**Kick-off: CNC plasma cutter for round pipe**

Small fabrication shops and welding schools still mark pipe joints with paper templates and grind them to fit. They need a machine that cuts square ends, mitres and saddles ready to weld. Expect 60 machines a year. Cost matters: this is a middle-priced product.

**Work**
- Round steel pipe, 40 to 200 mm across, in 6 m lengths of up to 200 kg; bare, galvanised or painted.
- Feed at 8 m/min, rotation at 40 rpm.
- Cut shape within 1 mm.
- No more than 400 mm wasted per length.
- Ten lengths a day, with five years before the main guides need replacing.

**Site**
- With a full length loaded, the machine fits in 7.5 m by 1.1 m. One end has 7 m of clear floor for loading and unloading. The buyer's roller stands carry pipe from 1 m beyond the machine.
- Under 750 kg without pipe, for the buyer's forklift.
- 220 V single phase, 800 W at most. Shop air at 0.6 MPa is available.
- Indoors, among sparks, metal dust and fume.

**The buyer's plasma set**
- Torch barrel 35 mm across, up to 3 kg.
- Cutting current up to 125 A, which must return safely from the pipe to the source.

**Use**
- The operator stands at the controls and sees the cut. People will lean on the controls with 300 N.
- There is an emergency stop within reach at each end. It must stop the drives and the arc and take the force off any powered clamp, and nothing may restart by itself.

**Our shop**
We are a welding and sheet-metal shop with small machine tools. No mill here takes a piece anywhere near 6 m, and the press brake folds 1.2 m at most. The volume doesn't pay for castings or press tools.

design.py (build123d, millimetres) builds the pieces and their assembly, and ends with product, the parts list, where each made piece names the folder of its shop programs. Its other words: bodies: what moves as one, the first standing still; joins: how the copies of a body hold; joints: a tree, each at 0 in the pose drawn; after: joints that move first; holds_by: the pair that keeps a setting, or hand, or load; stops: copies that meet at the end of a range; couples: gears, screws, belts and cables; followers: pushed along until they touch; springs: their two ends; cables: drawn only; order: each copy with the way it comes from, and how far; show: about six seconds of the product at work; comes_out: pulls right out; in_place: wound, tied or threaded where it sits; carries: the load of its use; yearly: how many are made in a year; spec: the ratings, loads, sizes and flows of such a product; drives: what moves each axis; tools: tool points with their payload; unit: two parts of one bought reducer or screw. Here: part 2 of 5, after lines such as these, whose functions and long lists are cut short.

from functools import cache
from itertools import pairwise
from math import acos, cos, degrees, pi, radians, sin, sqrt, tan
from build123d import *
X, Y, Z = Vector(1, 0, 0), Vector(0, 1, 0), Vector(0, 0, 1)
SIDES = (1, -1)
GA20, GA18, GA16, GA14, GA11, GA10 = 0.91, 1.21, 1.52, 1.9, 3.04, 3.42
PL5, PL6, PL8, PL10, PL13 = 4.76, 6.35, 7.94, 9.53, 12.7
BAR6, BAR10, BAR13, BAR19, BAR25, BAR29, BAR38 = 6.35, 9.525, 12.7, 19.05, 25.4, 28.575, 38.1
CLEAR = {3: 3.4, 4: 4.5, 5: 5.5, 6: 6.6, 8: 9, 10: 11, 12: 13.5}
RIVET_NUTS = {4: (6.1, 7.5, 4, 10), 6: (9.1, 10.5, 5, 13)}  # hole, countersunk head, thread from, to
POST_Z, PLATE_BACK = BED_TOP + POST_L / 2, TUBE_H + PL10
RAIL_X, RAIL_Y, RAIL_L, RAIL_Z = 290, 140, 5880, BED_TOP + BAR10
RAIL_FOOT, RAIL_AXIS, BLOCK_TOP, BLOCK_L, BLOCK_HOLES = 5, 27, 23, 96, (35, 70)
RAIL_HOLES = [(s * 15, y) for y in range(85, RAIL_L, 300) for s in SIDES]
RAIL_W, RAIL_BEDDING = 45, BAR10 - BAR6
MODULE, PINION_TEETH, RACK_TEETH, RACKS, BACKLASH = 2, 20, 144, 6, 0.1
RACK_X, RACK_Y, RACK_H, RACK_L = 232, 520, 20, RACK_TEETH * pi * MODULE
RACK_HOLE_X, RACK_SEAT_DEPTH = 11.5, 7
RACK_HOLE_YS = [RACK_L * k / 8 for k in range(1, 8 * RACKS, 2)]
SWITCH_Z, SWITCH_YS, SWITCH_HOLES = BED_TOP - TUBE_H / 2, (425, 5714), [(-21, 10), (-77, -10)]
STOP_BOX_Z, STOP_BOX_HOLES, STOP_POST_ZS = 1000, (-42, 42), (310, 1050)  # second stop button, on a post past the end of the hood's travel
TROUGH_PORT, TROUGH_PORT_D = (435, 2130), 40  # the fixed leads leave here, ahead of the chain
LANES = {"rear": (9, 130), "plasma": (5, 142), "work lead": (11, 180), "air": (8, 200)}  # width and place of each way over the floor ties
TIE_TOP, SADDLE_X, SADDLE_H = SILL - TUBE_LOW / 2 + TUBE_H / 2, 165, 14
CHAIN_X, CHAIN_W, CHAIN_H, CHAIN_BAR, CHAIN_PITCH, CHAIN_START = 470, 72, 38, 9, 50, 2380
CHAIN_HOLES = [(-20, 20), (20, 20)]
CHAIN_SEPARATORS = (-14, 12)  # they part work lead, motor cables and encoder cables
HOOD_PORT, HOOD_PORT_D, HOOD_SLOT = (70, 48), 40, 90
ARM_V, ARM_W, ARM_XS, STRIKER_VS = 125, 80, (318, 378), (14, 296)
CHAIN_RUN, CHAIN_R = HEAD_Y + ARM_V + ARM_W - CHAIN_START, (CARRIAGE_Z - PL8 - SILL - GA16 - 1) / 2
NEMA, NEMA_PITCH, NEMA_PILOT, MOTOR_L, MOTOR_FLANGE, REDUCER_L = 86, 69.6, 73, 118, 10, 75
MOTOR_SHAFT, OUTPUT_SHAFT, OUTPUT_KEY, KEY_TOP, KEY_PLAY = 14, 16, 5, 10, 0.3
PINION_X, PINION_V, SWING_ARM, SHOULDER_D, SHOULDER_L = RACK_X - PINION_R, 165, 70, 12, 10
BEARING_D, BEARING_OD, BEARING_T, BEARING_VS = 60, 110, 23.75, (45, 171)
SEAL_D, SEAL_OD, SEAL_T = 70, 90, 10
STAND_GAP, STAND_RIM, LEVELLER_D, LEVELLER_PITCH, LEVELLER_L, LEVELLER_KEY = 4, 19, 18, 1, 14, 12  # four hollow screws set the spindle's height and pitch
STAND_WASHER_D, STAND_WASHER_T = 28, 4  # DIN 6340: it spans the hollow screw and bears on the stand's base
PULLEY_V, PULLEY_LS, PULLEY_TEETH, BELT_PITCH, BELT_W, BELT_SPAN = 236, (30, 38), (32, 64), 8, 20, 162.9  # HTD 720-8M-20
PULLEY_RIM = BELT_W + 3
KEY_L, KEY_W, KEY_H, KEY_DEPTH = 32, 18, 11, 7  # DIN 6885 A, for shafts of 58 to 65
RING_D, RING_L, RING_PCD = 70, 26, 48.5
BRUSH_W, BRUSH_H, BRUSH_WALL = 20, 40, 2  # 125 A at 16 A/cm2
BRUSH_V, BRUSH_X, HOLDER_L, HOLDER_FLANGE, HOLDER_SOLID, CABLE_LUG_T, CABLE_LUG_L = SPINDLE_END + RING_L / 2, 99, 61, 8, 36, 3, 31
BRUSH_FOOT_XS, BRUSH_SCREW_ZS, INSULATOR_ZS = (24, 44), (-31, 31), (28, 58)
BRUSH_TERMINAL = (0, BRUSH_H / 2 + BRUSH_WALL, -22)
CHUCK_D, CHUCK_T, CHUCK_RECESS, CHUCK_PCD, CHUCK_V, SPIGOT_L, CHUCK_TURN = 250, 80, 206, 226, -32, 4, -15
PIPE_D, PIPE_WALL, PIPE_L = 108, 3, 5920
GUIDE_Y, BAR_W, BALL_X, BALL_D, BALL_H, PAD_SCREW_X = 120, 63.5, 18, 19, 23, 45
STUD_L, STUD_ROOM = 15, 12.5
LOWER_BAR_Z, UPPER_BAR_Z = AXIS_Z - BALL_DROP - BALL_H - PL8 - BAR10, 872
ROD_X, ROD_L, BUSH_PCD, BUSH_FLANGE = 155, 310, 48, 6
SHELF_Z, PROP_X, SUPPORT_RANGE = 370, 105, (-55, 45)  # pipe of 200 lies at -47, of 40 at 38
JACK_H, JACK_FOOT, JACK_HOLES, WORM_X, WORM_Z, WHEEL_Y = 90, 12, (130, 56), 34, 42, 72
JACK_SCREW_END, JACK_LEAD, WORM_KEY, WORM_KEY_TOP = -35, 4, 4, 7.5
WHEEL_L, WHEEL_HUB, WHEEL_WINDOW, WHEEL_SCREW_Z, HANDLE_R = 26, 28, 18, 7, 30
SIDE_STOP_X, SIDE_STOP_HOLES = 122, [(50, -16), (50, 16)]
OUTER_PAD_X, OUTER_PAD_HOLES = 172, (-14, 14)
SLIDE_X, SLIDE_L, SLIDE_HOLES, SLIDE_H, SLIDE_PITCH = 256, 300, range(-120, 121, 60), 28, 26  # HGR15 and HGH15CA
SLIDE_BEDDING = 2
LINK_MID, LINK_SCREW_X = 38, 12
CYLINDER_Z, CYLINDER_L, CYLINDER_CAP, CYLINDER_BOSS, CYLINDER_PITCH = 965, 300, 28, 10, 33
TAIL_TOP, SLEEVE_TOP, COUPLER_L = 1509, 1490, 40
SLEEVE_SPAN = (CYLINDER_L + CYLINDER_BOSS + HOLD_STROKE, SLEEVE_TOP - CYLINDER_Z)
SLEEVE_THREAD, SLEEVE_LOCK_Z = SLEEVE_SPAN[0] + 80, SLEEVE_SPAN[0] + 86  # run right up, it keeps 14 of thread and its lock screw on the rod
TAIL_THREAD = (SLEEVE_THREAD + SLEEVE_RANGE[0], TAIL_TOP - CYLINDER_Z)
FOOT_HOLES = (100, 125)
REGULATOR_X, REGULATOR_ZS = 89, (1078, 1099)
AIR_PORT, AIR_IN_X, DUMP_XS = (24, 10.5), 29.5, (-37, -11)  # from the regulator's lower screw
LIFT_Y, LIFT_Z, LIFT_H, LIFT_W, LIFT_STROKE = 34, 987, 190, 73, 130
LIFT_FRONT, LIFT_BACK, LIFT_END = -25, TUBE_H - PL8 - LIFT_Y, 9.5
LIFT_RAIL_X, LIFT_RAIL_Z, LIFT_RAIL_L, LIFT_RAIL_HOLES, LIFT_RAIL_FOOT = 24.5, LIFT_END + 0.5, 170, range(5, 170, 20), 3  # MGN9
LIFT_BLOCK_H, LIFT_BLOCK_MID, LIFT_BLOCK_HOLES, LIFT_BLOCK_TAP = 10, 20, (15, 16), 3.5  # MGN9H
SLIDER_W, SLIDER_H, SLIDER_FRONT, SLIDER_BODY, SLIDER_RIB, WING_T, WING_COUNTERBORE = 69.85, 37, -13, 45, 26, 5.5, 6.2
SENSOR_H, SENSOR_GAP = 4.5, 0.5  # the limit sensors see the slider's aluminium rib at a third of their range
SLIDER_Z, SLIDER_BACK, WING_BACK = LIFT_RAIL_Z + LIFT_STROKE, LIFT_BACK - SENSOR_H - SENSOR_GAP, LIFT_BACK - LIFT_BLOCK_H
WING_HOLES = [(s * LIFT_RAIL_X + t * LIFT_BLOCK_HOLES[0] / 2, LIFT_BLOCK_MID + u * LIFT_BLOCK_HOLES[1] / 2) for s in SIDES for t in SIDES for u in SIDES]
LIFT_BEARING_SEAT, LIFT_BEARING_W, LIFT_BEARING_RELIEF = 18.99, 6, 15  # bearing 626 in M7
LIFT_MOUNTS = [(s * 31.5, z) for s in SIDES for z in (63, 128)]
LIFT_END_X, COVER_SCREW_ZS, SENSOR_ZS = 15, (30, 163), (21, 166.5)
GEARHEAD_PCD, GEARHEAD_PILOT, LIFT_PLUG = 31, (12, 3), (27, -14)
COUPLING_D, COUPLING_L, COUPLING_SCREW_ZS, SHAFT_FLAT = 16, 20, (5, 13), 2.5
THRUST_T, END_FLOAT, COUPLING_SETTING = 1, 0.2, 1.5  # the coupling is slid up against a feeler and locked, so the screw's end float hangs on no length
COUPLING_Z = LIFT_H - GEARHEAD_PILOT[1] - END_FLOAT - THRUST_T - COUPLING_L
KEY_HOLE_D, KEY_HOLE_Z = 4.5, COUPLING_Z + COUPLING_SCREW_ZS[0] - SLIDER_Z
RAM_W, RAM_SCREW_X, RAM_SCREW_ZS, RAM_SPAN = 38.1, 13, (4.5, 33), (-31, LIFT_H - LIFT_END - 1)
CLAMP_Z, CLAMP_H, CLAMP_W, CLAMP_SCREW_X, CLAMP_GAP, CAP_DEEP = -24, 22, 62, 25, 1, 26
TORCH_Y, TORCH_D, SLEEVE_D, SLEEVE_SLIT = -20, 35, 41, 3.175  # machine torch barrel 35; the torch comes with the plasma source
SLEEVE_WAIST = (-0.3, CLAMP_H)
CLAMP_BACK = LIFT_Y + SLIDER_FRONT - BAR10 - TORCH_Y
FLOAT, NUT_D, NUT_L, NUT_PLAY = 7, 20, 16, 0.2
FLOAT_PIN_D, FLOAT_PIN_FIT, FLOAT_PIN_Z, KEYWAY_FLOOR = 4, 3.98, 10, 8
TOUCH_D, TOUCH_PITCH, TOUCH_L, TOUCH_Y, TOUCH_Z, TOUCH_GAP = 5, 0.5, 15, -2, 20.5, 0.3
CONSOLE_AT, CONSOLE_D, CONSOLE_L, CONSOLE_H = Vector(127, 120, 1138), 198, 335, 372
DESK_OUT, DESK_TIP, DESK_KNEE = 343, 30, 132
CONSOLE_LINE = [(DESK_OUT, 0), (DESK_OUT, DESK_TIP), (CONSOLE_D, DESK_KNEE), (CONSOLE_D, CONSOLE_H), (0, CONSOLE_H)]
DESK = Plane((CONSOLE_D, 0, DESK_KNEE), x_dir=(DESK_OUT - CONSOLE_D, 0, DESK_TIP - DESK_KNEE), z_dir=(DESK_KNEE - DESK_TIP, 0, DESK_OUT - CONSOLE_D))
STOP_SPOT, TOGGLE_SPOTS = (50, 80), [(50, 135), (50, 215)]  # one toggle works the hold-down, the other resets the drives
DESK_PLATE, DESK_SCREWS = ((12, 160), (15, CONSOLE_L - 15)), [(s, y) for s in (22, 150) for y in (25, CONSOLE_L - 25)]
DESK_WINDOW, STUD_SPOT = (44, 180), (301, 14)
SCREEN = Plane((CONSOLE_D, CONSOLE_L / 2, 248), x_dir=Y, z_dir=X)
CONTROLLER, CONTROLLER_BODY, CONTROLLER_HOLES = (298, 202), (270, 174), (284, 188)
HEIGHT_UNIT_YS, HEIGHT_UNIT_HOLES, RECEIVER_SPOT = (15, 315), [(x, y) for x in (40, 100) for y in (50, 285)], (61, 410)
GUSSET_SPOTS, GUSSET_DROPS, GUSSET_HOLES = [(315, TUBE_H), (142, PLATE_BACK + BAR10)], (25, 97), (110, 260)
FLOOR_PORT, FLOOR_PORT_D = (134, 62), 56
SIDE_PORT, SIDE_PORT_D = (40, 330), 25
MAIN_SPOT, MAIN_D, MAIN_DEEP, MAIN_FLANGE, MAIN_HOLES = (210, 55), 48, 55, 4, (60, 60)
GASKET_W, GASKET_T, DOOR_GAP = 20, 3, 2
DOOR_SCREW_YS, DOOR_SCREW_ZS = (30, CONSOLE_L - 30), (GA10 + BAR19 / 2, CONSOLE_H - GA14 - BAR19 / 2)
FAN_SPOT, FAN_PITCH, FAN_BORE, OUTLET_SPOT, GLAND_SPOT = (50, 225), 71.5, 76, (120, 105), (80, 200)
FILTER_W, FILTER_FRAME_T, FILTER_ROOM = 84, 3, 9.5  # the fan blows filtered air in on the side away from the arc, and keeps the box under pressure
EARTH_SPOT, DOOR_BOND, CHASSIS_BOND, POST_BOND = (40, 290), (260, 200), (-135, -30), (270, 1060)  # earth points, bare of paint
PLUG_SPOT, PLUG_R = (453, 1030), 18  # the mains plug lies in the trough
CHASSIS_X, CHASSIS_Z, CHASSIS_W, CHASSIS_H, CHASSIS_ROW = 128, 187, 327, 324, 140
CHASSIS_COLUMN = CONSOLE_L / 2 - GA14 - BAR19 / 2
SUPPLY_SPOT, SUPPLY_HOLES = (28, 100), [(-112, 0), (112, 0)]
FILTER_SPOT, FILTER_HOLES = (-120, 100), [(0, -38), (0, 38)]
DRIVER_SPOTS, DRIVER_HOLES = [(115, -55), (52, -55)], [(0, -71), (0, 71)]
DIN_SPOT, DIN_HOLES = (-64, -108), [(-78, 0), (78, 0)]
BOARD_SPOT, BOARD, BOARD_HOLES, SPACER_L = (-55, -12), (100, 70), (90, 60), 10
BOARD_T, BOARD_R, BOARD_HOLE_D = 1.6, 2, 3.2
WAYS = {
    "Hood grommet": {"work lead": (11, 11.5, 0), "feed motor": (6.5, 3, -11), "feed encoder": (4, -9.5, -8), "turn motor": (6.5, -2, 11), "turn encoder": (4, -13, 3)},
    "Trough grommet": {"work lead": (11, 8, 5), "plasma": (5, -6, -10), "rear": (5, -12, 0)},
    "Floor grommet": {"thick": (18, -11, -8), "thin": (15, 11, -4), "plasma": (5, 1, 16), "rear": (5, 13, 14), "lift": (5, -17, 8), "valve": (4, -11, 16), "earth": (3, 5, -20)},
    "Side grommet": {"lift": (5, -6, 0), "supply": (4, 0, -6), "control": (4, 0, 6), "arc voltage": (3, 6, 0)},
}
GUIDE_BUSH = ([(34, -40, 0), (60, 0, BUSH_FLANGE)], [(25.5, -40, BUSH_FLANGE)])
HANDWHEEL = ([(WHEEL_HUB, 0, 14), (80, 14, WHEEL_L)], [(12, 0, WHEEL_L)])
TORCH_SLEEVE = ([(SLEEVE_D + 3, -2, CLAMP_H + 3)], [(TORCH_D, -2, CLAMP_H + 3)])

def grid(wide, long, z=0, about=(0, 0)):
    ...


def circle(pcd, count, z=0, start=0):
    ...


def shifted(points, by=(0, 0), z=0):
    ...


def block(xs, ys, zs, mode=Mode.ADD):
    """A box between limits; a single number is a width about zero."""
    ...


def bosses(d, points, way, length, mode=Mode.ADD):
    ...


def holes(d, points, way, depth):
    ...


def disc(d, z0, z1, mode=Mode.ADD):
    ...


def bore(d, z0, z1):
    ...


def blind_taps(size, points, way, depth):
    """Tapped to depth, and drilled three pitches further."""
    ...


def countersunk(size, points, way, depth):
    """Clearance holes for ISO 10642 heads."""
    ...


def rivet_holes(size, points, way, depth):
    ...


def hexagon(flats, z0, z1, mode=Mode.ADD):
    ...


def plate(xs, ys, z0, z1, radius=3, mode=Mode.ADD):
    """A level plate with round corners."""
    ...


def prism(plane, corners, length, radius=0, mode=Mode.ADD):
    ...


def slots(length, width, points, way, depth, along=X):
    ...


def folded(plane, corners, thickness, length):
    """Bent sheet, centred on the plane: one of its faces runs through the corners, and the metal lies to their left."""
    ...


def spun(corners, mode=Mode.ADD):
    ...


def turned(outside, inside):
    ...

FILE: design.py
def make_outer_pad():
    """A spare seat for a ball unit."""
    with BuildPart() as pad:
        plate(48, 40, 0, PL5)
        bore(8, 0, PL5)
        holes(CLEAR[6], [(x, 0, 0) for x in OUTER_PAD_HOLES], Z, PL5)
    return pad.part


def make_side_stop():
    with BuildPart() as stop:
        folded(Plane.XZ, [(0, 46), (0, 0), (70, 0)], GA11, 54)
        slots(22, CLEAR[6], shifted(SIDE_STOP_HOLES), Z, GA11)
    return stop.part


def make_guide_rod():
    with BuildPart() as rod:
        disc(BAR25, -ROD_L, 0)
        blind_taps(8, [(0, 0, 0)], -Z, 16)
    return rod.part


def make_guide_bush():
    with BuildPart() as bush:
        turned(*GUIDE_BUSH)
        holes(CLEAR[5], circle(BUSH_PCD, 3, start=90), Z, BUSH_FLANGE)
    return bush.part


def make_handwheel():
    with BuildPart() as wheel:
        turned(*HANDWHEEL)
        block((0, WORM_KEY_TOP + KEY_PLAY), WORM_KEY, (0, WHEEL_L), Mode.SUBTRACT)  # DIN 6885 keyway
        holes(4, [(0, 0, WHEEL_SCREW_Z)], X, 14)
        holes(WHEEL_WINDOW, circle(54, 3, 14, 60), Z, WHEEL_L)
        holes(6, [(HANDLE_R, 0, 14)], Z, WHEEL_L)
    return wheel.part


def make_guide_link():
    with BuildPart() as link:
        block(44.45, (0, BAR25), (0, BAR_W))
        holes(CLEAR[4], [(x, 0, LINK_MID + z) for x, z, _ in grid(SLIDE_PITCH, SLIDE_PITCH)], Y, BAR25)
        blind_taps(6, [(s * LINK_SCREW_X, BAR25 / 2, 0) for s in SIDES], Z, 13)
    return link.part


def make_cylinder_foot():
    """The cylinder's end stands on z = 0; the long leg lies on the portal plate."""
    wall = PLATE_BACK - GUIDE_Y
    with BuildPart() as foot:
        folded(Plane.YZ, [(wall, FOOT_HOLES[-1] + 15), (wall, -PL5), (-4, -PL5)], PL5, 52)
        bore(25, -PL5, 0)
        holes(CLEAR[6], [(s * CYLINDER_PITCH / 2, -CYLINDER_PITCH / 2, 0) for s in SIDES], -Z, PL5)
        holes(CLEAR[6], [(0, wall, z) for z in FOOT_HOLES], Y, PL5)
    return foot.part


# Torch lift


def make_lift_back():
    with BuildPart() as back:
        block(LIFT_W, (0, PL8), (0, LIFT_H))
        holes(5, [(x, 0, z) for x, z in LIFT_MOUNTS], Y, PL8)
        holes(3, [(0, 0, z) for z in SENSOR_ZS] + [(s * LIFT_RAIL_X, 0, LIFT_RAIL_Z + z) for s in SIDES for z in LIFT_RAIL_HOLES], Y, PL8)
        countersunk(3, [(s * LIFT_END_X, PL8, z) for s in SIDES for z in (LIFT_END / 2, LIFT_H - LIFT_END / 2)], -Y, PL8)
        for side in SIDES:
            blind_taps(3, [(side * LIFT_W / 2, PL8 / 2, z) for z in COVER_SCREW_ZS], -X * side, 8)
    return back.part


def lift_end():
    """An end plate, with its inner face on z = 0."""
    with BuildPart() as end:
        plate(LIFT_W, (LIFT_FRONT, LIFT_BACK), -LIFT_END, 0, 2)
        blind_taps(3, [(s * LIFT_END_X, LIFT_BACK, -LIFT_END / 2) for s in SIDES], -Y, 9)
    return end.part


def make_lift_bottom():
    with BuildPart() as bottom:
        add(lift_end())
        bore(LIFT_BEARING_SEAT, -LIFT_BEARING_W, 0)
        bore(LIFT_BEARING_RELIEF, -LIFT_END, 0)
        plate(RAM_W + 8, (LIFT_FRONT - 10, SLIDER_FRONT + 0.5), -LIFT_END, 0, 3.5, Mode.SUBTRACT)
    return bottom.part


def make_lift_top():
    with BuildPart() as top:
        add(lift_end())
        bore(COUPLING_D + 2, GEARHEAD_PILOT[1] - LIFT_END, 0)
        bore(GEARHEAD_PILOT[0] + 0.05, -LIFT_END, 0)  # pilot of the 37 mm gearhead
        countersunk(3, circle(GEARHEAD_PCD, 4, start=45), -Z, LIFT_END)
        holes(12, [(-LIFT_PLUG[0], LIFT_PLUG[1], 0)], -Z, LIFT_END)  # M12 x 1
    return top.part


def make_lift_cover():
    half, back = LIFT_W / 2, LIFT_BACK + PL8
    with BuildPart() as cover:
        folded(Plane.XY.offset(LIFT_H / 2), [(half, back), (half, LIFT_FRONT), (-half, LIFT_FRONT), (-half, back)], GA18, LIFT_H)
        holes(CLEAR[3], [(-LIFT_W, LIFT_BACK + PL8 / 2, z) for z in COVER_SCREW_ZS], X, 2 * LIFT_W)
    return cover.part


def make_slider():
    wing_front = WING_BACK - WING_T
    with BuildPart() as slider:
        block(SLIDER_BODY, (SLIDER_FRONT, wing_front), (0, SLIDER_H))
        block(SLIDER_W, (wing_front, WING_BACK), (0, SLIDER_H))
        block(SLIDER_RIB, (WING_BACK, SLIDER_BACK), (0, SLIDER_H))
        bore(NUT_D + NUT_PLAY, 0, FLOAT + NUT_L)
        bore(COUPLING_D + 1, 0, SLIDER_H)
        spots = [(x, SLIDER_FRONT, z) for x, z in WING_HOLES]
        holes(CLEAR[3], spots, Y, BAR25)
        holes(WING_COUNTERBORE, spots, Y, wing_front - SLIDER_FRONT)
        holes(KEY_HOLE_D, [(0, SLIDER_FRONT, z) for z in (FLOAT_PIN_Z, KEY_HOLE_Z)], Y, -SLIDER_FRONT)  # for the float pin, and the key of the coupling's lower screw
        holes(TOUCH_D, [(0, TOUCH_Y, TOUCH_Z)], X, SLIDER_BODY / 2)  # M5 x 0.5
        blind_taps(4, [(s * RAM_SCREW_X, SLIDER_FRONT, z) for s in SIDES for z in RAM_SCREW_ZS], Y, 8)
    return slider.part


def make_ram():
    with BuildPart() as ram:
        block(RAM_W, (-BAR10, 0), RAM_SPAN)
        countersunk(4, [(s * RAM_SCREW_X, -BAR10, SLIDER_Z + z) for s in SIDES for z in RAM_SCREW_ZS], Y, BAR10)
        holes(FLOAT_PIN_FIT, [(0, 0, SLIDER_Z + FLOAT_PIN_Z)], -Y, BAR10)
        holes(CLEAR[4], [(s * RAM_SCREW_X, 0, CLAMP_Z + CLAMP_H / 2) for s in SIDES], -Y, BAR10)
    return ram.part


def make_torch_clamp():
    with BuildPart() as clamp:
        plate(CLAMP_W, (CLAMP_GAP / 2, CLAMP_BACK), 0, CLAMP_H, 2)
        bore(SLEEVE_D, 0, CLAMP_H)
        blind_taps(5, [(s * CLAMP_SCREW_X, CLAMP_GAP / 2, CLAMP_H / 2) for s in SIDES], Y, 12)
        blind_taps(4, [(s * RAM_SCREW_X, CLAMP_BACK, CLAMP_H / 2) for s in SIDES], -Y, 8)
    return clamp.part


def make_clamp_cap():
    with BuildPart() as cap:
        plate(CLAMP_W, (-CAP_DEEP, -CLAMP_GAP / 2), 0, CLAMP_H, 2)
        bore(SLEEVE_D, 0, CLAMP_H)
        holes(CLEAR[5], [(s * CLAMP_SCREW_X, 0, CLAMP_H / 2) for s in SIDES], -Y, CAP_DEEP)
    return cap.part


def make_torch_sleeve():
    with BuildPart() as sleeve:
        turned(*TORCH_SLEEVE)
        spun([(SLEEVE_D / 2, z) for z in SLEEVE_WAIST] + [(SLEEVE_D, z) for z in SLEEVE_WAIST[::-1]], Mode.SUBTRACT)  # its collars keep it in the clamp
        block((0, SLEEVE_D), SLEEVE_SLIT, 4 * CLAMP_H, Mode.SUBTRACT)  # the slit lets it close on the torch
    return sleeve.part


# Console


def make_console_front():
    with BuildPart() as front:
        folded(Plane.XZ.offset(-CONSOLE_L / 2), CONSOLE_LINE, GA14, CONSOLE_L - 2 * GA14)
        with BuildSketch(SCREEN):
            RectangleRounded(CONTROLLER_BODY[0] + 2, CONTROLLER_BODY[1] + 2, 4)
        with BuildSketch(DESK), Locations((STOP_SPOT[0], (STOP_SPOT[1] + TOGGLE_SPOTS[1][1]) / 2)):
            RectangleRounded(*DESK_WINDOW, 4)  # under the desk plate
        extrude(amount=-GA14, mode=Mode.SUBTRACT)
        rivet_holes(4, [DESK.from_local_coords(p) for p in DESK_SCREWS], -DESK.z_dir, GA14)
        rivet_holes(4, [SCREEN.from_local_coords(p) for p in grid(*CONTROLLER_HOLES)], -X, GA14)
        holes(CLEAR[4], shifted(HEIGHT_UNIT_HOLES, z=CONSOLE_H), -Z, GA14)
    return front.part


def make_desk_plate():
    with BuildPart() as desk:
        plate(*DESK_PLATE, 0, GA16, 5)
        holes(CLEAR[4], shifted(DESK_SCREWS), Z, GA16)
        holes(22.3, shifted([STOP_SPOT]), Z, GA16)  # IEC 60947 22 mm button
        holes(12.2, shifted(TOGGLE_SPOTS), Z, GA16)
    return desk.part


def make_console_side():
    with BuildPart() as side:
        prism(Plane.XY, [(0, 0), *CONSOLE_LINE], GA14, GA14)
    return side.part


def make_console_fan_side():
    with BuildPart() as side:
        add(make_console_side())
        holes(CLEAR[4], grid(FAN_PITCH, FAN_PITCH, about=FAN_SPOT), Z, GA14)
        for d, centre in ((FAN_BORE, FAN_SPOT), (SIDE_PORT_D, SIDE_PORT), (MAIN_D + 2, MAIN_SPOT)):
            holes(d, shifted([centre]), Z, GA14)
        rivet_holes(4, grid(*MAIN_HOLES, about=MAIN_SPOT), Z, GA14)
    return side.part


def make_console_floor():
    with BuildPart() as floor:
        block((0, DESK_OUT - GA14), (GA14, CONSOLE_L - GA14), (0, GA10))
        rivet_holes(6, [(x - CONSOLE_AT.X, y + reach - CONSOLE_AT.Y, 0) for x, y in GUSSET_SPOTS for reach in GUSSET_HOLES], Z, GA10)
        holes(FLOOR_PORT_D, shifted([FLOOR_PORT]), Z, GA10)
        holes(16, shifted([GLAND_SPOT]), Z, GA10)  # M16 x 1.5
        holes(CLEAR[5], shifted([EARTH_SPOT]), Z, GA10)
        holes(4, shifted([STUD_SPOT]), Z, GA10)
    return floor.part


def make_door_strip():
    with BuildPart() as strip:
        block((0, BAR6), (12, CONSOLE_L - 12), BAR19)
        holes(4, [(0, y, 0) for y in DOOR_SCREW_YS], X, BAR6)
    return strip.part


def make_chassis_strip():
    with BuildPart() as strip:
        block((0, BAR6), BAR19, 2 * CHASSIS_ROW + 30)
        holes(4, [(0, 0, s * CHASSIS_ROW) for s in SIDES], X, BAR6)
    return strip.part


def make_console_door():
    with BuildPart() as door:
        plate((0, CONSOLE_L), (0, CONSOLE_H), -GA16, 0)
        holes(CLEAR[4], [(y, z, 0) for y in DOOR_SCREW_YS for z in DOOR_SCREW_ZS], -Z, GA16)
        holes(CLEAR[5], shifted([DOOR_BOND]), -Z, GA16)
        holes(FAN_BORE, shifted([OUTLET_SPOT]), -Z, GA16)  # air outlet
        rivet_holes(4, grid(FAN_PITCH, FAN_PITCH, -GA16, OUTLET_SPOT), Z, GA16)
    return door.part


def make_chassis():
    with BuildPart() as chassis:
        plate(CHASSIS_W, CHASSIS_H, -PL5, 0)
        holes(CLEAR[4], grid(2 * CHASSIS_COLUMN, 2 * CHASSIS_ROW), -Z, PL5)
        holes(4, UNIT_SCREWS + shifted([CHASSIS_BOND]), -Z, PL5)
        holes(3, grid(*BOARD_HOLES, about=BOARD_SPOT), -Z, PL5)
    return chassis.part


UNIT_SCREWS = [p for spot, pattern in ((SUPPLY_SPOT, SUPPLY_HOLES), (FILTER_SPOT, FILTER_HOLES), (DIN_SPOT, DIN_HOLES), *((s, DRIVER_HOLES) for s in DRIVER_SPOTS)) for p in shifted(pattern, spot)]


def make_relay_board():
    with BuildPart() as board:
        plate(*BOARD, 0, BOARD_T, BOARD_R)
        holes(BOARD_HOLE_D, grid(*BOARD_HOLES), Z, BOARD_T)
    return board.part


# Bought: rails, rack and bed fittings


def make_rail():
    with BuildPart() as rail:
        half = [(RAIL_W / 2, 0), (RAIL_W / 2, RAIL_FOOT), (9.5, RAIL_FOOT), (4, 14), (4, 20)]
        prism(Plane.XZ, half + [(-x, z) for x, z in half[::-1]], -RAIL_L)
        bosses(19.96, [(0, 0, RAIL_AXIS)], Y, RAIL_L)
        holes(CLEAR[5], shifted(RAIL_HOLES), Z, RAIL_FOOT)
    return rail.part


def make_rail_block():
    with BuildPart() as runner:
        block(48, BLOCK_L, (-16, BLOCK_TOP))
        holes(20, [(0, -BLOCK_L / 2, 0)], Y, BLOCK_L)
        prism(Plane.XZ.offset(BLOCK_L / 2), [(5, -6), (9, -16), (-9, -16), (-5, -6)], -BLOCK_L, mode=Mode.SUBTRACT)
        holes(6, grid(*BLOCK_HOLES, BLOCK_TOP), -Z, 12)
    return runner.part


def make_rack():
    """The pitch line is on x = 0. Its lengths butt in the middle of a gap, and are drawn as one run."""
    pitch, slope, root = pi * MODULE, tan(radians(20)), 1.25 * MODULE
    near, far = pitch / 4 - root * slope, pitch / 4 + MODULE * slope
    teeth = [(x, k * pitch + y) for k in range(RACKS * RACK_TEETH) for x, y in ((root, near), (-MODULE, far), (-MODULE, pitch - far), (root, pitch - near))]
    with BuildPart() as rack:
        prism(Plane.XY, [(root, 0), (RACK_H - MODULE, 0), (RACK_H - MODULE, RACKS * RACK_L), (root, RACKS * RACK_L), *teeth[::-1]], RACK_H)
        spots = [(RACK_HOLE_X, y, RACK_H) for y in RACK_HOLE_YS]
        holes(CLEAR[6], spots, -Z, RACK_H)
        holes(11, spots, -Z, RACK_SEAT_DEPTH)
    return rack.part


def make_levelling_foot():
    with BuildPart() as foot:
        spun([(0, 0), (30, 0), (30, 6), (12, 14), (0, 14)])
        hexagon(19, 14, 22)
        disc(16, 22, 80)
    return foot.part


def make_buffer():
    with BuildPart() as buffer:
        spun([(0, -12), (3, -12), (3, 0), (10, 0), (8, 15), (0, 15)])
    return buffer.part


def make_limit_switch():
    with BuildPart() as switch:
        plate((-85, 13), 28, 0, 25)
        bosses(22, [(-85, 0, 13)], -X, 14)
        bore(7.06, 8, 25)
        holes(CLEAR[4], shifted(SWITCH_HOLES), Z, 25)
    return switch.part


def make_limit_lever():
    with BuildPart() as lever:
        disc(7, 8.1, 34)
        disc(18, 25.1, 34)
        plate(8, (-14, 100), 30, 34)
        bosses(18, [(0, 95, 34)], Z, 8)
    return lever.part


def mushroom(z):
    spun([(0, z), (15, z), (15, z + 9), (10, z + 9), (10, z + 16), (20, z + 16), (20, z + 22), (14, z + 26), (0, z + 27)])


def make_stop_box():
    with BuildPart() as box:
        plate(96, 20, 0, 4)
        plate(68, 48, 0, 40, 6)
        mushroom(40)
        holes(CLEAR[4], [(x, 0, 0) for x in STOP_BOX_HOLES], Z, 4)
    return box.part


def make_chain_run():
    """The part of the drag chain that lies in the trough, from its fixed end."""
    links = range(60, CHAIN_RUN, CHAIN_PITCH)
    with BuildPart() as run:
        with BuildSketch():
            Rectangle(CHAIN_W, CHAIN_RUN, align=(Align.CENTER, Align.MIN))
            with Locations(*[(0, y) for y in links]):
                Rectangle(CHAIN_W - 12, CHAIN_PITCH - 18, mode=Mode.SUBTRACT)
        extrude(amount=CHAIN_H)
        block(CHAIN_W - 12, (0, CHAIN_RUN), (CHAIN_BAR, CHAIN_H - 4), Mode.SUBTRACT)
        with Locations(*[(x, y + CHAIN_PITCH / 2, CHAIN_H / 2) for x in CHAIN_SEPARATORS for y in links[:-1:2]]):
            Box(2, 10, CHAIN_H - 2)
        holes(6, shifted(CHAIN_HOLES), Z, CHAIN_BAR)
    return run.part


def make_chain_bend():
    """The part that goes with the carriage, about the centre of its bend; it is drawn rigid and slides along the run."""
    wide = CHAIN_W + 1
    with BuildPart() as bend:
        with BuildSketch(Plane.YZ.offset(wide / 2), Plane.YZ.offset(-wide / 2 - 5)):
            Circle(CHAIN_R)
            Circle(CHAIN_R - CHAIN_H, mode=Mode.SUBTRACT)
            Rectangle(CHAIN_R, 2 * CHAIN_R, align=(Align.MAX, Align.CENTER), mode=Mode.SUBTRACT)
            with Locations((0, CHAIN_R)):
                Rectangle(ARM_W, CHAIN_H, align=Align.MAX)
        extrude(amount=5)
        with Locations(Plane.YZ), PolarLocations(CHAIN_R - CHAIN_H / 2, 7, -30, 140), GridLocations(CHAIN_H - 5, 0, 2, 1):
            Box(4, 18, wide)
        block(wide, (-ARM_W, 40 - ARM_W), (CHAIN_R - CHAIN_BAR, CHAIN_R))
        holes(6, shifted(CHAIN_HOLES, (0, -ARM_W), CHAIN_R), -Z, CHAIN_BAR)
    return bend.part


def grommet(hole, sheet, ways):
    """A split entry that grips each cable in a hole of its own."""
    r, lip = hole / 2, hole * 0.55
    with BuildPart() as ring:
        spun([(0, -2), (lip, -2), (lip, 0), (r, 0), (r, sheet), (lip, sheet), (lip, sheet + 2), (0, sheet + 2)])
        for d, x, y in ways.values():
            holes(d, [(x, y, -2)], Z, sheet + 4)
    return ring.part


def make_hood_grommet():
    return grommet(HOOD_PORT_D, GA16, WAYS["Hood grommet"])


def make_floor_grommet():
    return grommet(FLOOR_PORT_D, GA10, WAYS["Floor grommet"])


def make_side_grommet():
    return grommet(SIDE_PORT_D, GA14, WAYS["Side grommet"])


def make_trough_grommet():
    return grommet(TROUGH_PORT_D, GA16, WAYS["Trough grommet"])


def make_cable_saddle():
    with BuildPart() as saddle:
        plate(90, 14, 0, SADDLE_H)
        for d, x in LANES.values():
            slots(2 * d, d, [(x - SADDLE_X, -7, 0)], Y, 14, Z)
        bore(CLEAR[4], 0, SADDLE_H)
    return saddle.part


# Bought: drives and spindle parts


def make_stepper_stator():
    with BuildPart() as stator:
        plate(NEMA, NEMA, -MOTOR_L, 0, 5)
        with Locations(*grid(NEMA, NEMA, -MOTOR_FLANGE)):
            Box(30, 30, MOTOR_L, align=(Align.CENTER, Align.CENTER, Align.MAX), mode=Mode.SUBTRACT)
        disc(NEMA_PILOT - 0.04, 0, 1.6)
        bore(52.6, 10 - MOTOR_L, -MOTOR_FLANGE)
        bore(MOTOR_SHAFT + 0.06, -MOTOR_L, 2)
        holes(CLEAR[6], grid(NEMA_PITCH, NEMA_PITCH), -Z, MOTOR_FLANGE)
    return stator.part


def make_stepper_rotor():
    with BuildPart() as rotor:
        disc(MOTOR_SHAFT, -MOTOR_L - 10, 32)
        disc(52, 10.1 - MOTOR_L, -MOTOR_FLANGE - 0.1)
        block((0, 9), OUTPUT_KEY, (6, 31))
    return rotor.part


def make_stepper_encoder():
    with BuildPart() as encoder:
        disc(64, -MOTOR_L - 20, -MOTOR_L)
        bore(MOTOR_SHAFT + 1, -MOTOR_L - 11, -MOTOR_L)
    return encoder.part


def make_reducer_case():
    with BuildPart() as case:
        plate(NEMA, NEMA, -16, 0, 5)
        disc(NEMA - 2, -REDUCER_L, 0)
        plate(NEMA, NEMA, -REDUCER_L, 18 - REDUCER_L, 5)
        disc(NEMA_PILOT, 0, 3)
        for d, z0, z1 in ((NEMA_PILOT, -REDUCER_L, 2 - REDUCER_L), (28.06, -REDUCER_L, -30), (36.5, -40.1, -30), (60.5, -32, -14), (OUTPUT_SHAFT + 0.06, -14, 3)):
            bore(d, z0, z1)
        holes(6, grid(NEMA_PITCH, NEMA_PITCH), -Z, 13)
        holes(6, grid(NEMA_PITCH, NEMA_PITCH, -REDUCER_L), Z, 13)
    return case.part


def make_reducer_input():
    with BuildPart() as sun:
        disc(28, 3 - REDUCER_L, -32)
        disc(36, -40, -32)
        bore(MOTOR_SHAFT, -REDUCER_L, 34 - REDUCER_L)
        block((0, 9.3), OUTPUT_KEY, (-REDUCER_L, 34 - REDUCER_L), Mode.SUBTRACT)
    return sun.part


def make_reducer_output():
    with BuildPart() as carrier:
        disc(60, -31.9, -14.1)
        disc(OUTPUT_SHAFT, -15, 44)
        block((0, KEY_TOP), OUTPUT_KEY, (15, 43))
    return carrier.part


def pulley_radius(teeth):
    return teeth * BELT_PITCH / (2 * pi) - 0.69


def pulley(teeth, length, hub, shaft, key, key_top):
    r, rim = pulley_radius(teeth), PULLEY_RIM
    with BuildPart() as wheel:
        with BuildSketch():
            Circle(r)
            with PolarLocations(r - 0.8, teeth):
                Circle(2.6, mode=Mode.SUBTRACT)
        extrude(amount=rim)
        for z in (0, rim - 1):
            disc(2 * r + 7, z, z + 1)
        disc(hub, rim, length)
        bore(shaft + 0.02, 0, length)
        block((0, key_top + KEY_PLAY), key, (0, length), Mode.SUBTRACT)
    return wheel.part


def make_motor_pulley():
    with BuildPart() as wheel:
        add(pulley(PULLEY_TEETH[0], PULLEY_LS[0], 36, OUTPUT_SHAFT, OUTPUT_KEY, KEY_TOP))
        holes(5, [(0, 0, PULLEY_LS[0] - 3.5)], X, 18)
    return wheel.part


def make_spindle_pulley():
    return pulley(PULLEY_TEETH[1], PULLEY_LS[1], 90, BEARING_D, KEY_W, BEARING_D / 2 - KEY_DEPTH + KEY_H)


def make_belt():
    small, large = (pulley_radius(teeth) for teeth in PULLEY_TEETH)
    lean = (large - small) / BELT_SPAN
    with BuildPart() as belt:
        for grow, mode in ((2.4, Mode.ADD), (0, Mode.SUBTRACT)):  # its teeth are left off
            a, b, c, d = ((x - (r + grow) * lean, s * (r + grow) * sqrt(1 - lean**2)) for x, r in ((0, large), (-BELT_SPAN, small)) for s in SIDES)
            with BuildSketch(Plane.XY.offset(1.5)):
                with BuildLine():
                    ThreePointArc(a, (large + grow, 0), b)
                    ThreePointArc(c, (-BELT_SPAN - small - grow, 0), d)
                    Line(a, c)
                    Line(b, d)
                make_face()
            extrude(amount=BELT_W, dir=Z, mode=mode)
    return belt.part


def make_spindle_key():
    with BuildPart() as key:
        with BuildSketch():
            SlotOverall(KEY_L, KEY_W)
        extrude(amount=KEY_H)
    return key.part


def make_bearing_cup():
    with BuildPart() as cup:
        spun([(45, 0), (BEARING_OD / 2 - 1, 0), (BEARING_OD / 2, 1), (BEARING_OD / 2, 19), (49.75, 19)])
    return cup.part


def make_bearing_cone():
    """The inner ring with its rollers."""
    r = BEARING_D / 2
    with BuildPart() as cone:
        spun([(r, 2), (45.47, 2), (49.97, 20), (38, 22), (38, BEARING_T), (r + 1, BEARING_T), (r, BEARING_T - 1)])
    return cone.part


def make_lip_seal():
    r, outer = SEAL_D / 2, SEAL_OD / 2
    with BuildPart() as seal:
        spun([(r, 3), (r + 2, 1), (r + 3, 8), (outer - 2, 8), (outer - 2, 0), (outer - 0.5, 0), (outer, 0.5), (outer, SEAL_T), (r + 1, SEAL_T)])
    return seal.part


def make_locknut():
    with BuildPart() as nut:
        turned([(80, 0, 11)], [(BEARING_D, 0, 11)])
        with PolarLocations(40, 4):
            Box(6, 7, 30, mode=Mode.SUBTRACT)
    return nut.part


def make_levelling_screw():
    """It stands on the carriage and ends inside the base; the stand's screw goes through it with 1 of room all round, and draws the base tight onto its thread."""
    with BuildPart() as screw:
        disc(LEVELLER_D, 0, LEVELLER_L)
        hexagon(LEVELLER_KEY, 0, LEVELLER_L, Mode.SUBTRACT)
    return screw.part


def make_stand_washer():
    return ring(WASHER_BORES[10], STAND_WASHER_D, STAND_WASHER_T)

def make_chuck():
    with BuildPart() as chuck:
        disc(CHUCK_D, -CHUCK_T, 0)
        chamfer(chuck.edges().sort_by(Axis.Z)[0], 3)
        bore(80, -CHUCK_T, 0)
        bore(CHUCK_RECESS, -5, 0)
        holes(12, circle(CHUCK_PCD, 3, start=60), -Z, 22)
        with Locations((0, 0, -CHUCK_T)), PolarLocations(CHUCK_D / 3, 3):
            Box(CHUCK_D / 2, 28, 40, mode=Mode.SUBTRACT)
        with Locations((0, 0, -CHUCK_T / 2)), PolarLocations(CHUCK_D / 2, 3, 60):  # key sockets
            Box(36, 14, 14, mode=Mode.SUBTRACT)
            Cylinder(14, 6, rotation=(0, 90, 0), mode=Mode.SUBTRACT)
    return chuck.part


def make_chuck_jaw():
    with BuildPart() as jaw:
        prism(Plane.XZ.offset(-14), [(0, 20), (0, -45), (28, -45), (28, -30), (56, -30), (56, -15), (84, -15), (84, 20)], 28)
        for side in SIDES:
            prism(Plane.XY.offset(-45), [(0, side * 3), (6.5, side * 14), (0, side * 14)], 65, mode=Mode.SUBTRACT)
    return jaw.part


def make_pipe():
    with BuildPart() as pipe:
        disc(PIPE_D, -PIPE_L, 0)
        bore(PIPE_D - 2 * PIPE_WALL, -PIPE_L, 0)
    return pipe.part


def make_brush_holder():
    with BuildPart() as holder:
        plate(BRUSH_W + 10, 76, -HOLDER_FLANGE, 0)
        block(BRUSH_W + 2 * BRUSH_WALL, BRUSH_H + 2 * BRUSH_WALL, (-HOLDER_L, 0))
        block(BRUSH_W, BRUSH_H, (-HOLDER_L, -HOLDER_SOLID), Mode.SUBTRACT)
        holes(5, [(0, z, 0) for z in BRUSH_SCREW_ZS], -Z, HOLDER_FLANGE)
        holes(8, [BRUSH_TERMINAL], -Y, 16)
    return holder.part


def make_carbon_brush():
    with BuildPart() as brush:
        block(BRUSH_W, BRUSH_H, (-BRUSH_X, -HOLDER_SOLID))
        holes(RING_D, [(-BRUSH_W, 0, -BRUSH_X)], X, 2 * BRUSH_W)
    return brush.part


def make_cable_lug():
    with BuildPart() as lug:
        plate(16, (-17, 9), 0, CABLE_LUG_T)
        bosses(11, [(0, -CABLE_LUG_L, CABLE_LUG_T)], Y, 15)
        bore(WASHER_BORES[8], 0, CABLE_LUG_T)
    return lug.part


# Bought: guide parts


def make_ball_unit():
    with BuildPart() as unit:
        disc(8, -STUD_L, 0)
        hexagon(30, 0, 18)
        spun([(0, 18), (14.5, 18), (14.5, 21), (10, 24), (0, 24)])
        with Locations((0, 0, BALL_H)):
            Sphere(BALL_D / 2)
    return unit.part


def make_jack_housing():
    low, high = (JACK_SCREW_END + end for end in SUPPORT_RANGE)
    with BuildPart() as jack:
        plate(150, 80, 0, JACK_FOOT, 8)
        spun([(0, low - 3), (17, low - 3), (17, 0), (38, 0), (38, 68), (46, 68), (46, 78), (42, 78), (42, JACK_H - 2), (40, JACK_H), (0, JACK_H)])
        bosses(44, [(WORM_X, -50, WORM_Z)], Y, 108)
        bosses(54, [(WORM_X, 52, WORM_Z)], Y, 8)
        bore(22.1, low, JACK_H)
        bore(29, low, high + 8)
        holes(12.06, [(WORM_X, -44, WORM_Z)], Y, 110)
        holes(24.5, [(WORM_X, -20.1, WORM_Z)], Y, 40.2)
        bore(44, WORM_Z - 10.1, WORM_Z + 10.1)
        holes(CLEAR[8], grid(*JACK_HOLES), Z, JACK_FOOT)
    return jack.part


def make_jack_screw():
    top = LOWER_BAR_Z - SHELF_Z
    with BuildPart() as screw:
        disc(22, JACK_SCREW_END, top)
        with BuildSketch(Plane.XZ), Locations(*[(10, z) for z in range(JACK_H - SUPPORT_RANGE[1] + 8, round(top) - 18, JACK_LEAD)]):  # its thread is drawn as rings
            Trapezoid(2.6, 2.4, 75, rotation=90)
        revolve(axis=Axis.Z, mode=Mode.SUBTRACT)
        disc(28, JACK_SCREW_END, JACK_SCREW_END + 8)  # travel stop
        bore(8, top - 16, top)
    return screw.part


def make_jack_wheel():
    with BuildPart() as wheel:
        disc(43.8, WORM_Z - 10, WORM_Z + 10)
        bore(22.06, WORM_Z - 10, WORM_Z + 10)
    return wheel.part


def make_jack_worm():
    with BuildPart() as worm:
        disc(12, -43, WHEEL_Y + 26)
        disc(24, -20, 20)
        block((0, WORM_KEY_TOP), WORM_KEY, (WHEEL_Y + 2, WHEEL_Y + 24))
    return worm.part


def make_wheel_handle():
    with BuildPart() as handle:
        spun([(0, -10), (3, -10), (3, 0), (6, 0), (6, 8), (8, 30), (6, 38), (0, 38)])
    return handle.part


def slide_section(grow):
    half = [(7.5 + grow, 0), (7.5 + grow, 6 + grow), (5.5 + grow, 8 + grow), (5.5 + grow, 10 - grow), (7.5 + grow, 12 - grow), (7.5 + grow, 15 + grow)]
    return half + [(-x, y) for x, y in half[::-1]]


def make_slide_rail():
    with BuildPart() as rail:
        prism(Plane.XY.offset(-SLIDE_L / 2), slide_section(0), SLIDE_L)
        holes(CLEAR[4], [(0, 0, z) for z in SLIDE_HOLES], Y, 15)
        holes(7.5, [(0, 9.7, z) for z in SLIDE_HOLES], Y, 6)
    return rail.part


def make_slide_bedding():
    """A gauge plate holds both rails parallel and in one plane while this epoxy hardens on the welded posts."""
    with BuildPart() as bedding:
        block(15, (-SLIDE_BEDDING, 0), SLIDE_L)
        holes(CLEAR[4], [(0, 0, z) for z in SLIDE_HOLES], -Y, SLIDE_BEDDING)
    return bedding.part


def make_slide_block():
    with BuildPart() as runner:
        block(34, (4.3, SLIDE_H), 61.4)
        prism(Plane.XY.offset(-31), slide_section(0.03), 62, mode=Mode.SUBTRACT)
        holes(4, [(x, SLIDE_H, z) for x, z, _ in grid(SLIDE_PITCH, SLIDE_PITCH)], -Y, 6)
    return runner.part


def make_cylinder():
    with BuildPart() as cylinder:
        for z in (0, CYLINDER_L - CYLINDER_CAP):
            plate(45, 45, z, z + CYLINDER_CAP, 4)
        disc(37, 0, CYLINDER_L)
        disc(24, -CYLINDER_BOSS, CYLINDER_L + CYLINDER_BOSS)
        bosses(6, grid(CYLINDER_PITCH, CYLINDER_PITCH, CYLINDER_CAP), Z, CYLINDER_L - 2 * CYLINDER_CAP)
        bore(32, CYLINDER_CAP, CYLINDER_L - CYLINDER_CAP)
        bore(12.06, -CYLINDER_BOSS, CYLINDER_L)
        bore(13, CYLINDER_L, CYLINDER_L + CYLINDER_BOSS)  # the tail rod's thread stops short of the seal in the cap
        holes(6, grid(CYLINDER_PITCH, CYLINDER_PITCH), Z, 14)
        holes(6, grid(CYLINDER_PITCH, CYLINDER_PITCH, CYLINDER_L), -Z, 14)
    return cylinder.part


def make_piston_rod():
    nose = UPPER_BAR_Z + BAR10 + COUPLER_L - CYLINDER_Z
    with BuildPart() as rod:
        disc(10, nose - 14, TAIL_THREAD[1])
        disc(12, nose, TAIL_THREAD[0])
        disc(31.94, CYLINDER_L - CYLINDER_CAP - 30, CYLINDER_L - CYLINDER_CAP)
    return rod.part


def make_stop_sleeve():
    """It is screwed along the tail rod to suit the pipe, and locked by a brass-tipped set screw."""
    low, high = SLEEVE_SPAN
    with BuildPart() as sleeve:
        turned([(22, low, high)], [(12.5, low, SLEEVE_THREAD), (10, SLEEVE_THREAD, high)])
        hexagon(17, high, high + 6)
        bore(10, high, high + 6)
        holes(5, [(0, 0, SLEEVE_LOCK_Z)], Y, 11)
    return sleeve.part


def make_sleeve_set_screw():
    return make_fastener("ISO4026 M5x6")


def make_solenoid_valve():
    port = CYLINDER_L - CYLINDER_CAP / 2
    with BuildPart() as valve:
        bosses(12, [(22.5, 0, port - 6)], X, 5)
        plate((27, 56), 22, port - 38, port + 2, 2)
    return valve.part


def make_floating_joint():
    with BuildPart() as joint:
        disc(10, -STUD_L, 0)
        disc(24, 0, 22)
        hexagon(17, 22, COUPLER_L)
        bore(10, COUPLER_L - 16, COUPLER_L)
    return joint.part


def make_air_regulator():
    low, high = REGULATOR_ZS
    with BuildPart() as regulator:
        block((-7, 20), (0, 2), (-8, high - low + 8))
        block((AIR_IN_X - 25, AIR_IN_X), (0, 40), (-6, high - low + 3))
        bosses(24, [(AIR_IN_X - 12.5, AIR_PORT[0], -66)], Z, 112)
        holes(CLEAR[4], [(0, 0, 0), (0, 0, high - low)], Y, 2)
    return regulator.part


def make_dump_valve():
    """Without current it shuts the air off and vents the cylinder."""
    y, z = AIR_PORT
    with BuildPart() as valve:
        plate(DUMP_XS, (y - 14, y + 14), z - 15, z + 15, 2)
        plate((DUMP_XS[0] + 2, DUMP_XS[1] - 2), (y - 11, y + 11), z - 48, z - 15, 2)
        bosses(12, [(DUMP_XS[1], y, z)], X, AIR_IN_X - 25 - DUMP_XS[1])
    return valve.part


# Bought: lift parts


def ring(inside, outside, length):
    with BuildPart() as piece:
        turned([(outside, 0, length)], [(inside, 0, length)])
    return piece.part


def lift_rail_section(grow):
    half = [(4.5 + grow, 0), (4.5 + grow, 3.5 + grow), (3.7 + grow, 4.5), (4.5 + grow, 5.5 - grow), (4.5 + grow, 6.5 + grow)]
    return half + [(-x, y) for x, y in half[::-1]]


def make_lift_rail():
    with BuildPart() as rail:
        prism(Plane.XY, lift_rail_section(0), LIFT_RAIL_L)
        holes(3.5, [(0, 0, z) for z in LIFT_RAIL_HOLES], Y, LIFT_RAIL_FOOT)
        holes(6, [(0, LIFT_RAIL_FOOT, z) for z in LIFT_RAIL_HOLES], Y, LIFT_BLOCK_H)
    return rail.part


def make_lift_block():
    """Its balls, which are preloaded and leave no play, are left off."""
    with BuildPart() as runner:
        block(20, (2, LIFT_BLOCK_H), 39.9)
        prism(Plane.XY.offset(-LIFT_BLOCK_MID), lift_rail_section(0.005), 2 * LIFT_BLOCK_MID, mode=Mode.SUBTRACT)
        holes(3, [(x, LIFT_BLOCK_H, z) for x, z, _ in grid(*LIFT_BLOCK_HOLES)], -Y, LIFT_BLOCK_TAP)
    return runner.part


def make_lift_nut():
    """The float pin runs in its keyway: it keeps the nut from turning, and ends the float."""
    with BuildPart() as nut:
        add(ring(12.1, NUT_D, NUT_L))
        block(FLOAT_PIN_D + 0.1, (-NUT_D, -KEYWAY_FLOOR), (0, FLOAT_PIN_Z + FLOAT_PIN_D / 2), Mode.SUBTRACT)
    return nut.part


def make_touch_sensor():
    with BuildPart() as sensor:
        disc(TOUCH_D, 0, TOUCH_L)
    return sensor.part


def make_sensor_nut():
    with BuildPart() as nut:
        hexagon(7, 0, 2.5)
        bore(TOUCH_D, 0, 2.5)
    return nut.part


def make_lift_screw():
    with BuildPart() as screw:
        disc(6, LIFT_END - LIFT_BEARING_W, LIFT_H - 14.5)
        disc(6.006, LIFT_END - LIFT_BEARING_W, LIFT_END)  # k5
        disc(9, LIFT_END, LIFT_END + 1)
        disc(12, LIFT_END + 0.5, COUPLING_Z - COUPLING_SETTING)
        block(6, (-3, -SHAFT_FLAT), (COUPLING_Z + 1, LIFT_H), Mode.SUBTRACT)
    return screw.part


def make_lift_bearing_inner():
    return ring(6, 10.2, 6)


def make_lift_bearing_outer():
    return ring(10.26, 19, 6)


def make_lift_coupling():
    with BuildPart() as coupling:
        add(ring(6, COUPLING_D, COUPLING_L))
        holes(3, [(0, 0, z) for z in COUPLING_SCREW_ZS], -Y, COUPLING_D)
    return coupling.part


def make_thrust_washer():
    """The torch's weight keeps the screw down; this takes it only if the float is run right out."""
    with BuildPart() as washer:
        disc(COUPLING_D, 0, THRUST_T)
        bore(6.2, 0, THRUST_T)
    return washer.part


def make_lift_gearhead():
    with BuildPart() as head:
        disc(37, 0, 39)
        with Locations((0, 0, 19.5)), PolarLocations(20, 16, 360 / 32):  # flutes
            Cylinder(2.2, 29, mode=Mode.SUBTRACT)
        disc(12, -3, 0)
        bore(6.06, -3, 20)
        bore(20.5, 9.9, 16.1)
        holes(3, circle(GEARHEAD_PCD, 4, start=45), Z, 8)
    return head.part


def make_lift_motor():
    with BuildPart() as motor:
        disc(38, 39, 93)
    return motor.part


def make_lift_motor_bell():
    with BuildPart() as bell:
        disc(38, 93, 99)
        fillet(bell.edges().sort_by(Axis.Z)[-1], 2)
    return bell.part


def make_lift_motor_shaft():
    with BuildPart() as shaft:
        disc(6, -14, 19)
        disc(20, 10, 16)
        block(6, (-3, -SHAFT_FLAT), (-14, -4), Mode.SUBTRACT)
    return shaft.part


def make_lift_sensor():
    with BuildPart() as sensor:
        plate(10, 22, 0, 2.5, 1)
        plate(10, (4, 11), 0, SENSOR_H, 1)
        bore(CLEAR[3], 0, 2.5)
    return sensor.part


def make_lift_plug():
    with BuildPart() as plug:
        spun([(3.5, -8), (6, -8), (6, 0), (8, 0), (8, 4), (6.5, 4), (6.5, 20), (7.5, 20), (7.5, 28), (3.5, 28)])
    return plug.part


# Bought: electrics


def make_controller():
    face, field = 8, 7
    with BuildPart() as controller:
        plate(*CONTROLLER, 0, face, 7)
        chamfer(controller.faces().sort_by(Axis.Z)[-1].edges(), 1.5)
        plate(*CONTROLLER_BODY, -55, 0, 4)
        block((-122, 36), (-22, 72), (6, face), Mode.SUBTRACT)
        for xs, ys in (((-122, -46), (78, 92)), ((-126, 44), (-89, -35)), ((53, 137), (-87, 87))):  # sunk fields of name plate, function keys and keypad
            plate(xs, ys, field, face, 4, Mode.SUBTRACT)
        with BuildSketch(Plane.XY.offset(field)):
            for row, count in (((-41, -49), 8), ((-20, -75), 6)):
                with Locations(row), GridLocations(21, 0, count, 1):
                    RectangleRounded(16, 18, 2)
            with Locations((-104, -75)):  # cover of the USB socket
                RectangleRounded(26, 20, 4)
            with Locations((95, 0)), GridLocations(20, 21, 4, 8):
                RectangleRounded(16, 16, 2)
        extrude(amount=1.2)
        holes(CLEAR[4], grid(*CONTROLLER_HOLES), Z, face)
    return controller.part


def make_controller_screen():
    with BuildPart() as screen:
        block((-122, 36), (-22, 72), (6, 7))
    return screen.part


def make_height_controller():
    high, front, back, (near, far) = 62, (CONSOLE_D - 3, 172), (10, 18), HEIGHT_UNIT_YS
    face = Plane((sum(front) / 2, (near + far) / 2, high / 2), x_dir=Y, z_dir=(high, 0, front[0] - front[1]))
    with BuildPart() as unit:
        prism(Plane.XZ.offset(-near), [(back[0], 0), (front[0], 0), (front[1], high), (back[1], high)], near - far, 2)
        with BuildSketch(face):
            RectangleRounded(far - near - 8, high - 6, 2)
        extrude(amount=-1.5, mode=Mode.SUBTRACT)
        bosses(16, [face.from_local_coords((x, y, -2)) for x, y in ((-30, 12), (5, 12), (15, -12))], face.z_dir, 18)
        holes(4, shifted(HEIGHT_UNIT_HOLES), Z, 8)
    return unit.part


def make_remote_receiver():
    with BuildPart() as receiver:
        plate(62, 34, 0, 12, 2)
        block((18, 30), (-20, 0), (0, 12))
    return receiver.part


def make_stop_button():
    with BuildPart() as button:
        mushroom(0)
        disc(22, -14, 0)
        block(15, 15, (-40, -14))
    return button.part


def make_stop_button_nut():
    return ring(22, 29, 6)


def make_drive_switch():
    with BuildPart() as switch:
        block(18, 28, (-22 - GA16, -GA16))
        disc(12, -GA16, 9)
        spun([(0, 9), (1.8, 9), (3, 26), (0, 28)])
    return switch.part


def make_drive_switch_nut():
    with BuildPart() as nut:
        hexagon(15, 0, 2.5)
        bore(12, 0, 2.5)
    return nut.part


def make_fan():
    with BuildPart() as fan:
        plate(80, 80, 0, 25, 4)
        bore(FAN_BORE, 0, 25)
        disc(32, 0, 24)
        with Locations((0, 0, 1.5)), PolarLocations(27, 4, 45):
            Box(26, 4, 3)
        with Locations((0, 0, 14)), PolarLocations(25, 7):
            Box(22, 18, 1.2, rotation=(40, 0, 0))
        holes(4, grid(FAN_PITCH, FAN_PITCH), Z, 25)
    return fan.part


def make_filter_frame():
    with BuildPart() as frame:
        plate(FILTER_W - 1, FILTER_W - 1, 0, 1.2, 2.5)
        plate(FILTER_W, FILTER_W, 1.2, FILTER_FRAME_T)
        with BuildSketch():  # finger guard
            Circle(FAN_BORE / 2)
            with GridLocations(9, 0, 8, 1):
                Rectangle(1.6, FAN_BORE, mode=Mode.SUBTRACT)
        extrude(amount=FILTER_FRAME_T, mode=Mode.SUBTRACT)
        holes(CLEAR[4], grid(FAN_PITCH, FAN_PITCH), Z, FILTER_FRAME_T)
    return frame.part


def make_filter_mat():
    with BuildPart() as mat:
        plate(FILTER_W, FILTER_W, FILTER_FRAME_T, FILTER_ROOM)
        holes(9, grid(FAN_PITCH, FAN_PITCH), Z, FILTER_ROOM)
    return mat.part


def make_filter_cover():
    """It clips over the frame, so the mat is changed from outside."""
    with BuildPart() as cover:
        plate(FILTER_W + 3, FILTER_W + 3, 0.2, FILTER_ROOM + 1.5, 4.5)
        plate(FILTER_W - 0.8, FILTER_W - 0.8, 0, 1.2, 2.6, Mode.SUBTRACT)
        plate(FILTER_W, FILTER_W, 1.2, FILTER_ROOM, mode=Mode.SUBTRACT)
        slots(FAN_BORE, 6, [(0, y, FILTER_ROOM) for y in range(-32, 33, 8)], Z, 1.5)
    return cover.part


def make_door_gasket():
    with BuildPart() as gasket:
        plate((0, CONSOLE_L), (0, CONSOLE_H), 0, GASKET_T)
        block((GASKET_W, CONSOLE_L - GASKET_W), (GASKET_W, CONSOLE_H - GASKET_W), (0, GASKET_T), Mode.SUBTRACT)
        holes(CLEAR[4], [(y, z, 0) for y in DOOR_SCREW_YS for z in DOOR_SCREW_ZS], Z, GASKET_T)
    return gasket.part


def make_main_switch():
    with BuildPart() as switch:
        plate(72, 72, 0, MAIN_FLANGE, 5)
        disc(MAIN_D, -MAIN_DEEP, MAIN_FLANGE + 6)
        bore(8.06, -20, MAIN_FLANGE + 6)
        holes(CLEAR[4], grid(*MAIN_HOLES), Z, MAIN_FLANGE)
    return switch.part


def make_main_switch_knob():
    base = MAIN_FLANGE + 6.1
    with BuildPart() as knob:
        disc(8, -19.9, base)
        disc(MAIN_D - 4, base, base + 5)
        plate(11, MAIN_D + 4, base, base + 24, 4)
        holes(7, [(-6, 16, base + 13)], X, 12)  # for a padlock
    return knob.part


def cased(wide, high, deep, ears):
    """An electrical unit on a base plate with screw ears."""
    with BuildPart() as unit:
        plate(max(wide, 2 * abs(ears[0][0]) + 10), max(high, 2 * abs(ears[0][1]) + 10), 0, 1.5, 2)
        plate(wide, high, 0, deep, 2)
        holes(CLEAR[4], shifted(ears), Z, 1.5)
    return unit.part


def make_drive_supply():
    return cased(212, 115, 50, SUPPLY_HOLES)


def make_mains_filter():
    return cased(44, 62, 30, FILTER_HOLES)


def make_stepper_driver():
    with BuildPart() as driver:
        add(cased(52, 130, 90, DRIVER_HOLES))
        with Locations(*[(26, 0, z) for z in range(12, 85, 9)]):  # cooling fins
            Box(28, 130, 6, mode=Mode.SUBTRACT)
        block((-18, -6), 110, (90, 98))
    return driver.part


def make_din_rail():
    with BuildPart() as rail:
        half = [(13.5, 0), (13.5, 6.5), (17.5, 6.5), (17.5, 7.5), (12.5, 7.5), (12.5, 1.5)]  # EN 60715 35 x 7.5
        prism(Plane.YZ.offset(-84), half + [(-y, z) for y, z in half[::-1]], 168)
        holes(CLEAR[4], shifted(DIN_HOLES), Z, 1.5)
    return rail.part


def din_unit(wide, high, deep):
    """A unit whose foot hooks behind the DIN rail's lips."""
    with BuildPart() as unit:
        block(wide, high, (4, deep - 20))
        block(wide, 45, (4, deep))
        block(wide, 35, (6.5, 7.5), Mode.SUBTRACT)
        block(wide, 33.8, (4, 6.5), Mode.SUBTRACT)
    return unit.part


def make_breaker():
    return din_unit(36, 80, 76)


def make_contactor():
    return din_unit(36, 80, 72)


def make_control_supply():
    return din_unit(40, 90, 100)


def make_terminal_block():
    return din_unit(26, 56, 50)


def make_board_spacer():
    with BuildPart() as spacer:
        hexagon(5.5, 0, SPACER_L)
        disc(3, -6, 0)
        bore(3, SPACER_L - 7, SPACER_L)
    return spacer.part


def make_mains_plug():
    with BuildPart() as plug:
        spun([(0, 0), (5, 0), (7, 24), (PLUG_R, 34), (PLUG_R, 52), (0, 52)])
        with Locations((0, 0, 60)), PolarLocations(9, 3):
            Box(6.3, 1.5, 20)
    return plug.part


def make_gland():
    with BuildPart() as gland:
        spun([(4, -8), (8, -8), (8, 0), (7.6, 3.5), (7.6, 5.5), (10.6, 5.5), (10.6, 19), (7.6, 25), (4, 25)])
        hexagon(19, 0, 3.5)
        bore(8, -8, 25)
    return gland.part


# Standard fasteners: head and key size, or flats and height

CAP_HEADS = {3: (5.5, 2.5), 4: (7, 3), 5: (8.5, 4), 6: (10, 5), 8: (13, 6), 10: (16, 8), 12: (18, 10)}
BUTTON_HEADS = {3: (5.7, 2), 4: (7.6, 2.5), 5: (9.5, 3), 6: (10.5, 4), 8: (14, 5)}
NUTS = {"ISO4032 M5": (8, 4.7), "ISO4032 M6": (10, 5.2), "ISO7040 M5": (8, 4.7), "ISO7040 M8": (13, 6.8), "ISO4035 M8": (13, 4), "ISO4035 M16": (24, 8)}
WASHER_BORES = {5: 5.3, 8: 8.4, 10: 10.5}


def rivet_nut(size):
    """Setting raises a bulge behind the wall, which is left off."""
    hole, head, plain, length = RIVET_NUTS[size]
    with BuildPart() as nut:
        spun([(size / 2 + 0.4, 0), (head / 2, 0), (hole / 2, (hole - head) / 2), (hole / 2, -length), (size / 2, -length), (size / 2, -plain), (size / 2 + 0.4, -plain)])
    return nut.part


def make_small_rivet_nut():
    return rivet_nut(4)


def make_large_rivet_nut():
    return rivet_nut(6)


def make_shoulder_screw():
    with BuildPart() as screw:
        disc(18, 0, 9)
        disc(SHOULDER_D - 0.02, -SHOULDER_L, 0)
        disc(10, -SHOULDER_L - 16, -SHOULDER_L)
        hexagon(6, 4, 9, Mode.SUBTRACT)
    return screw.part
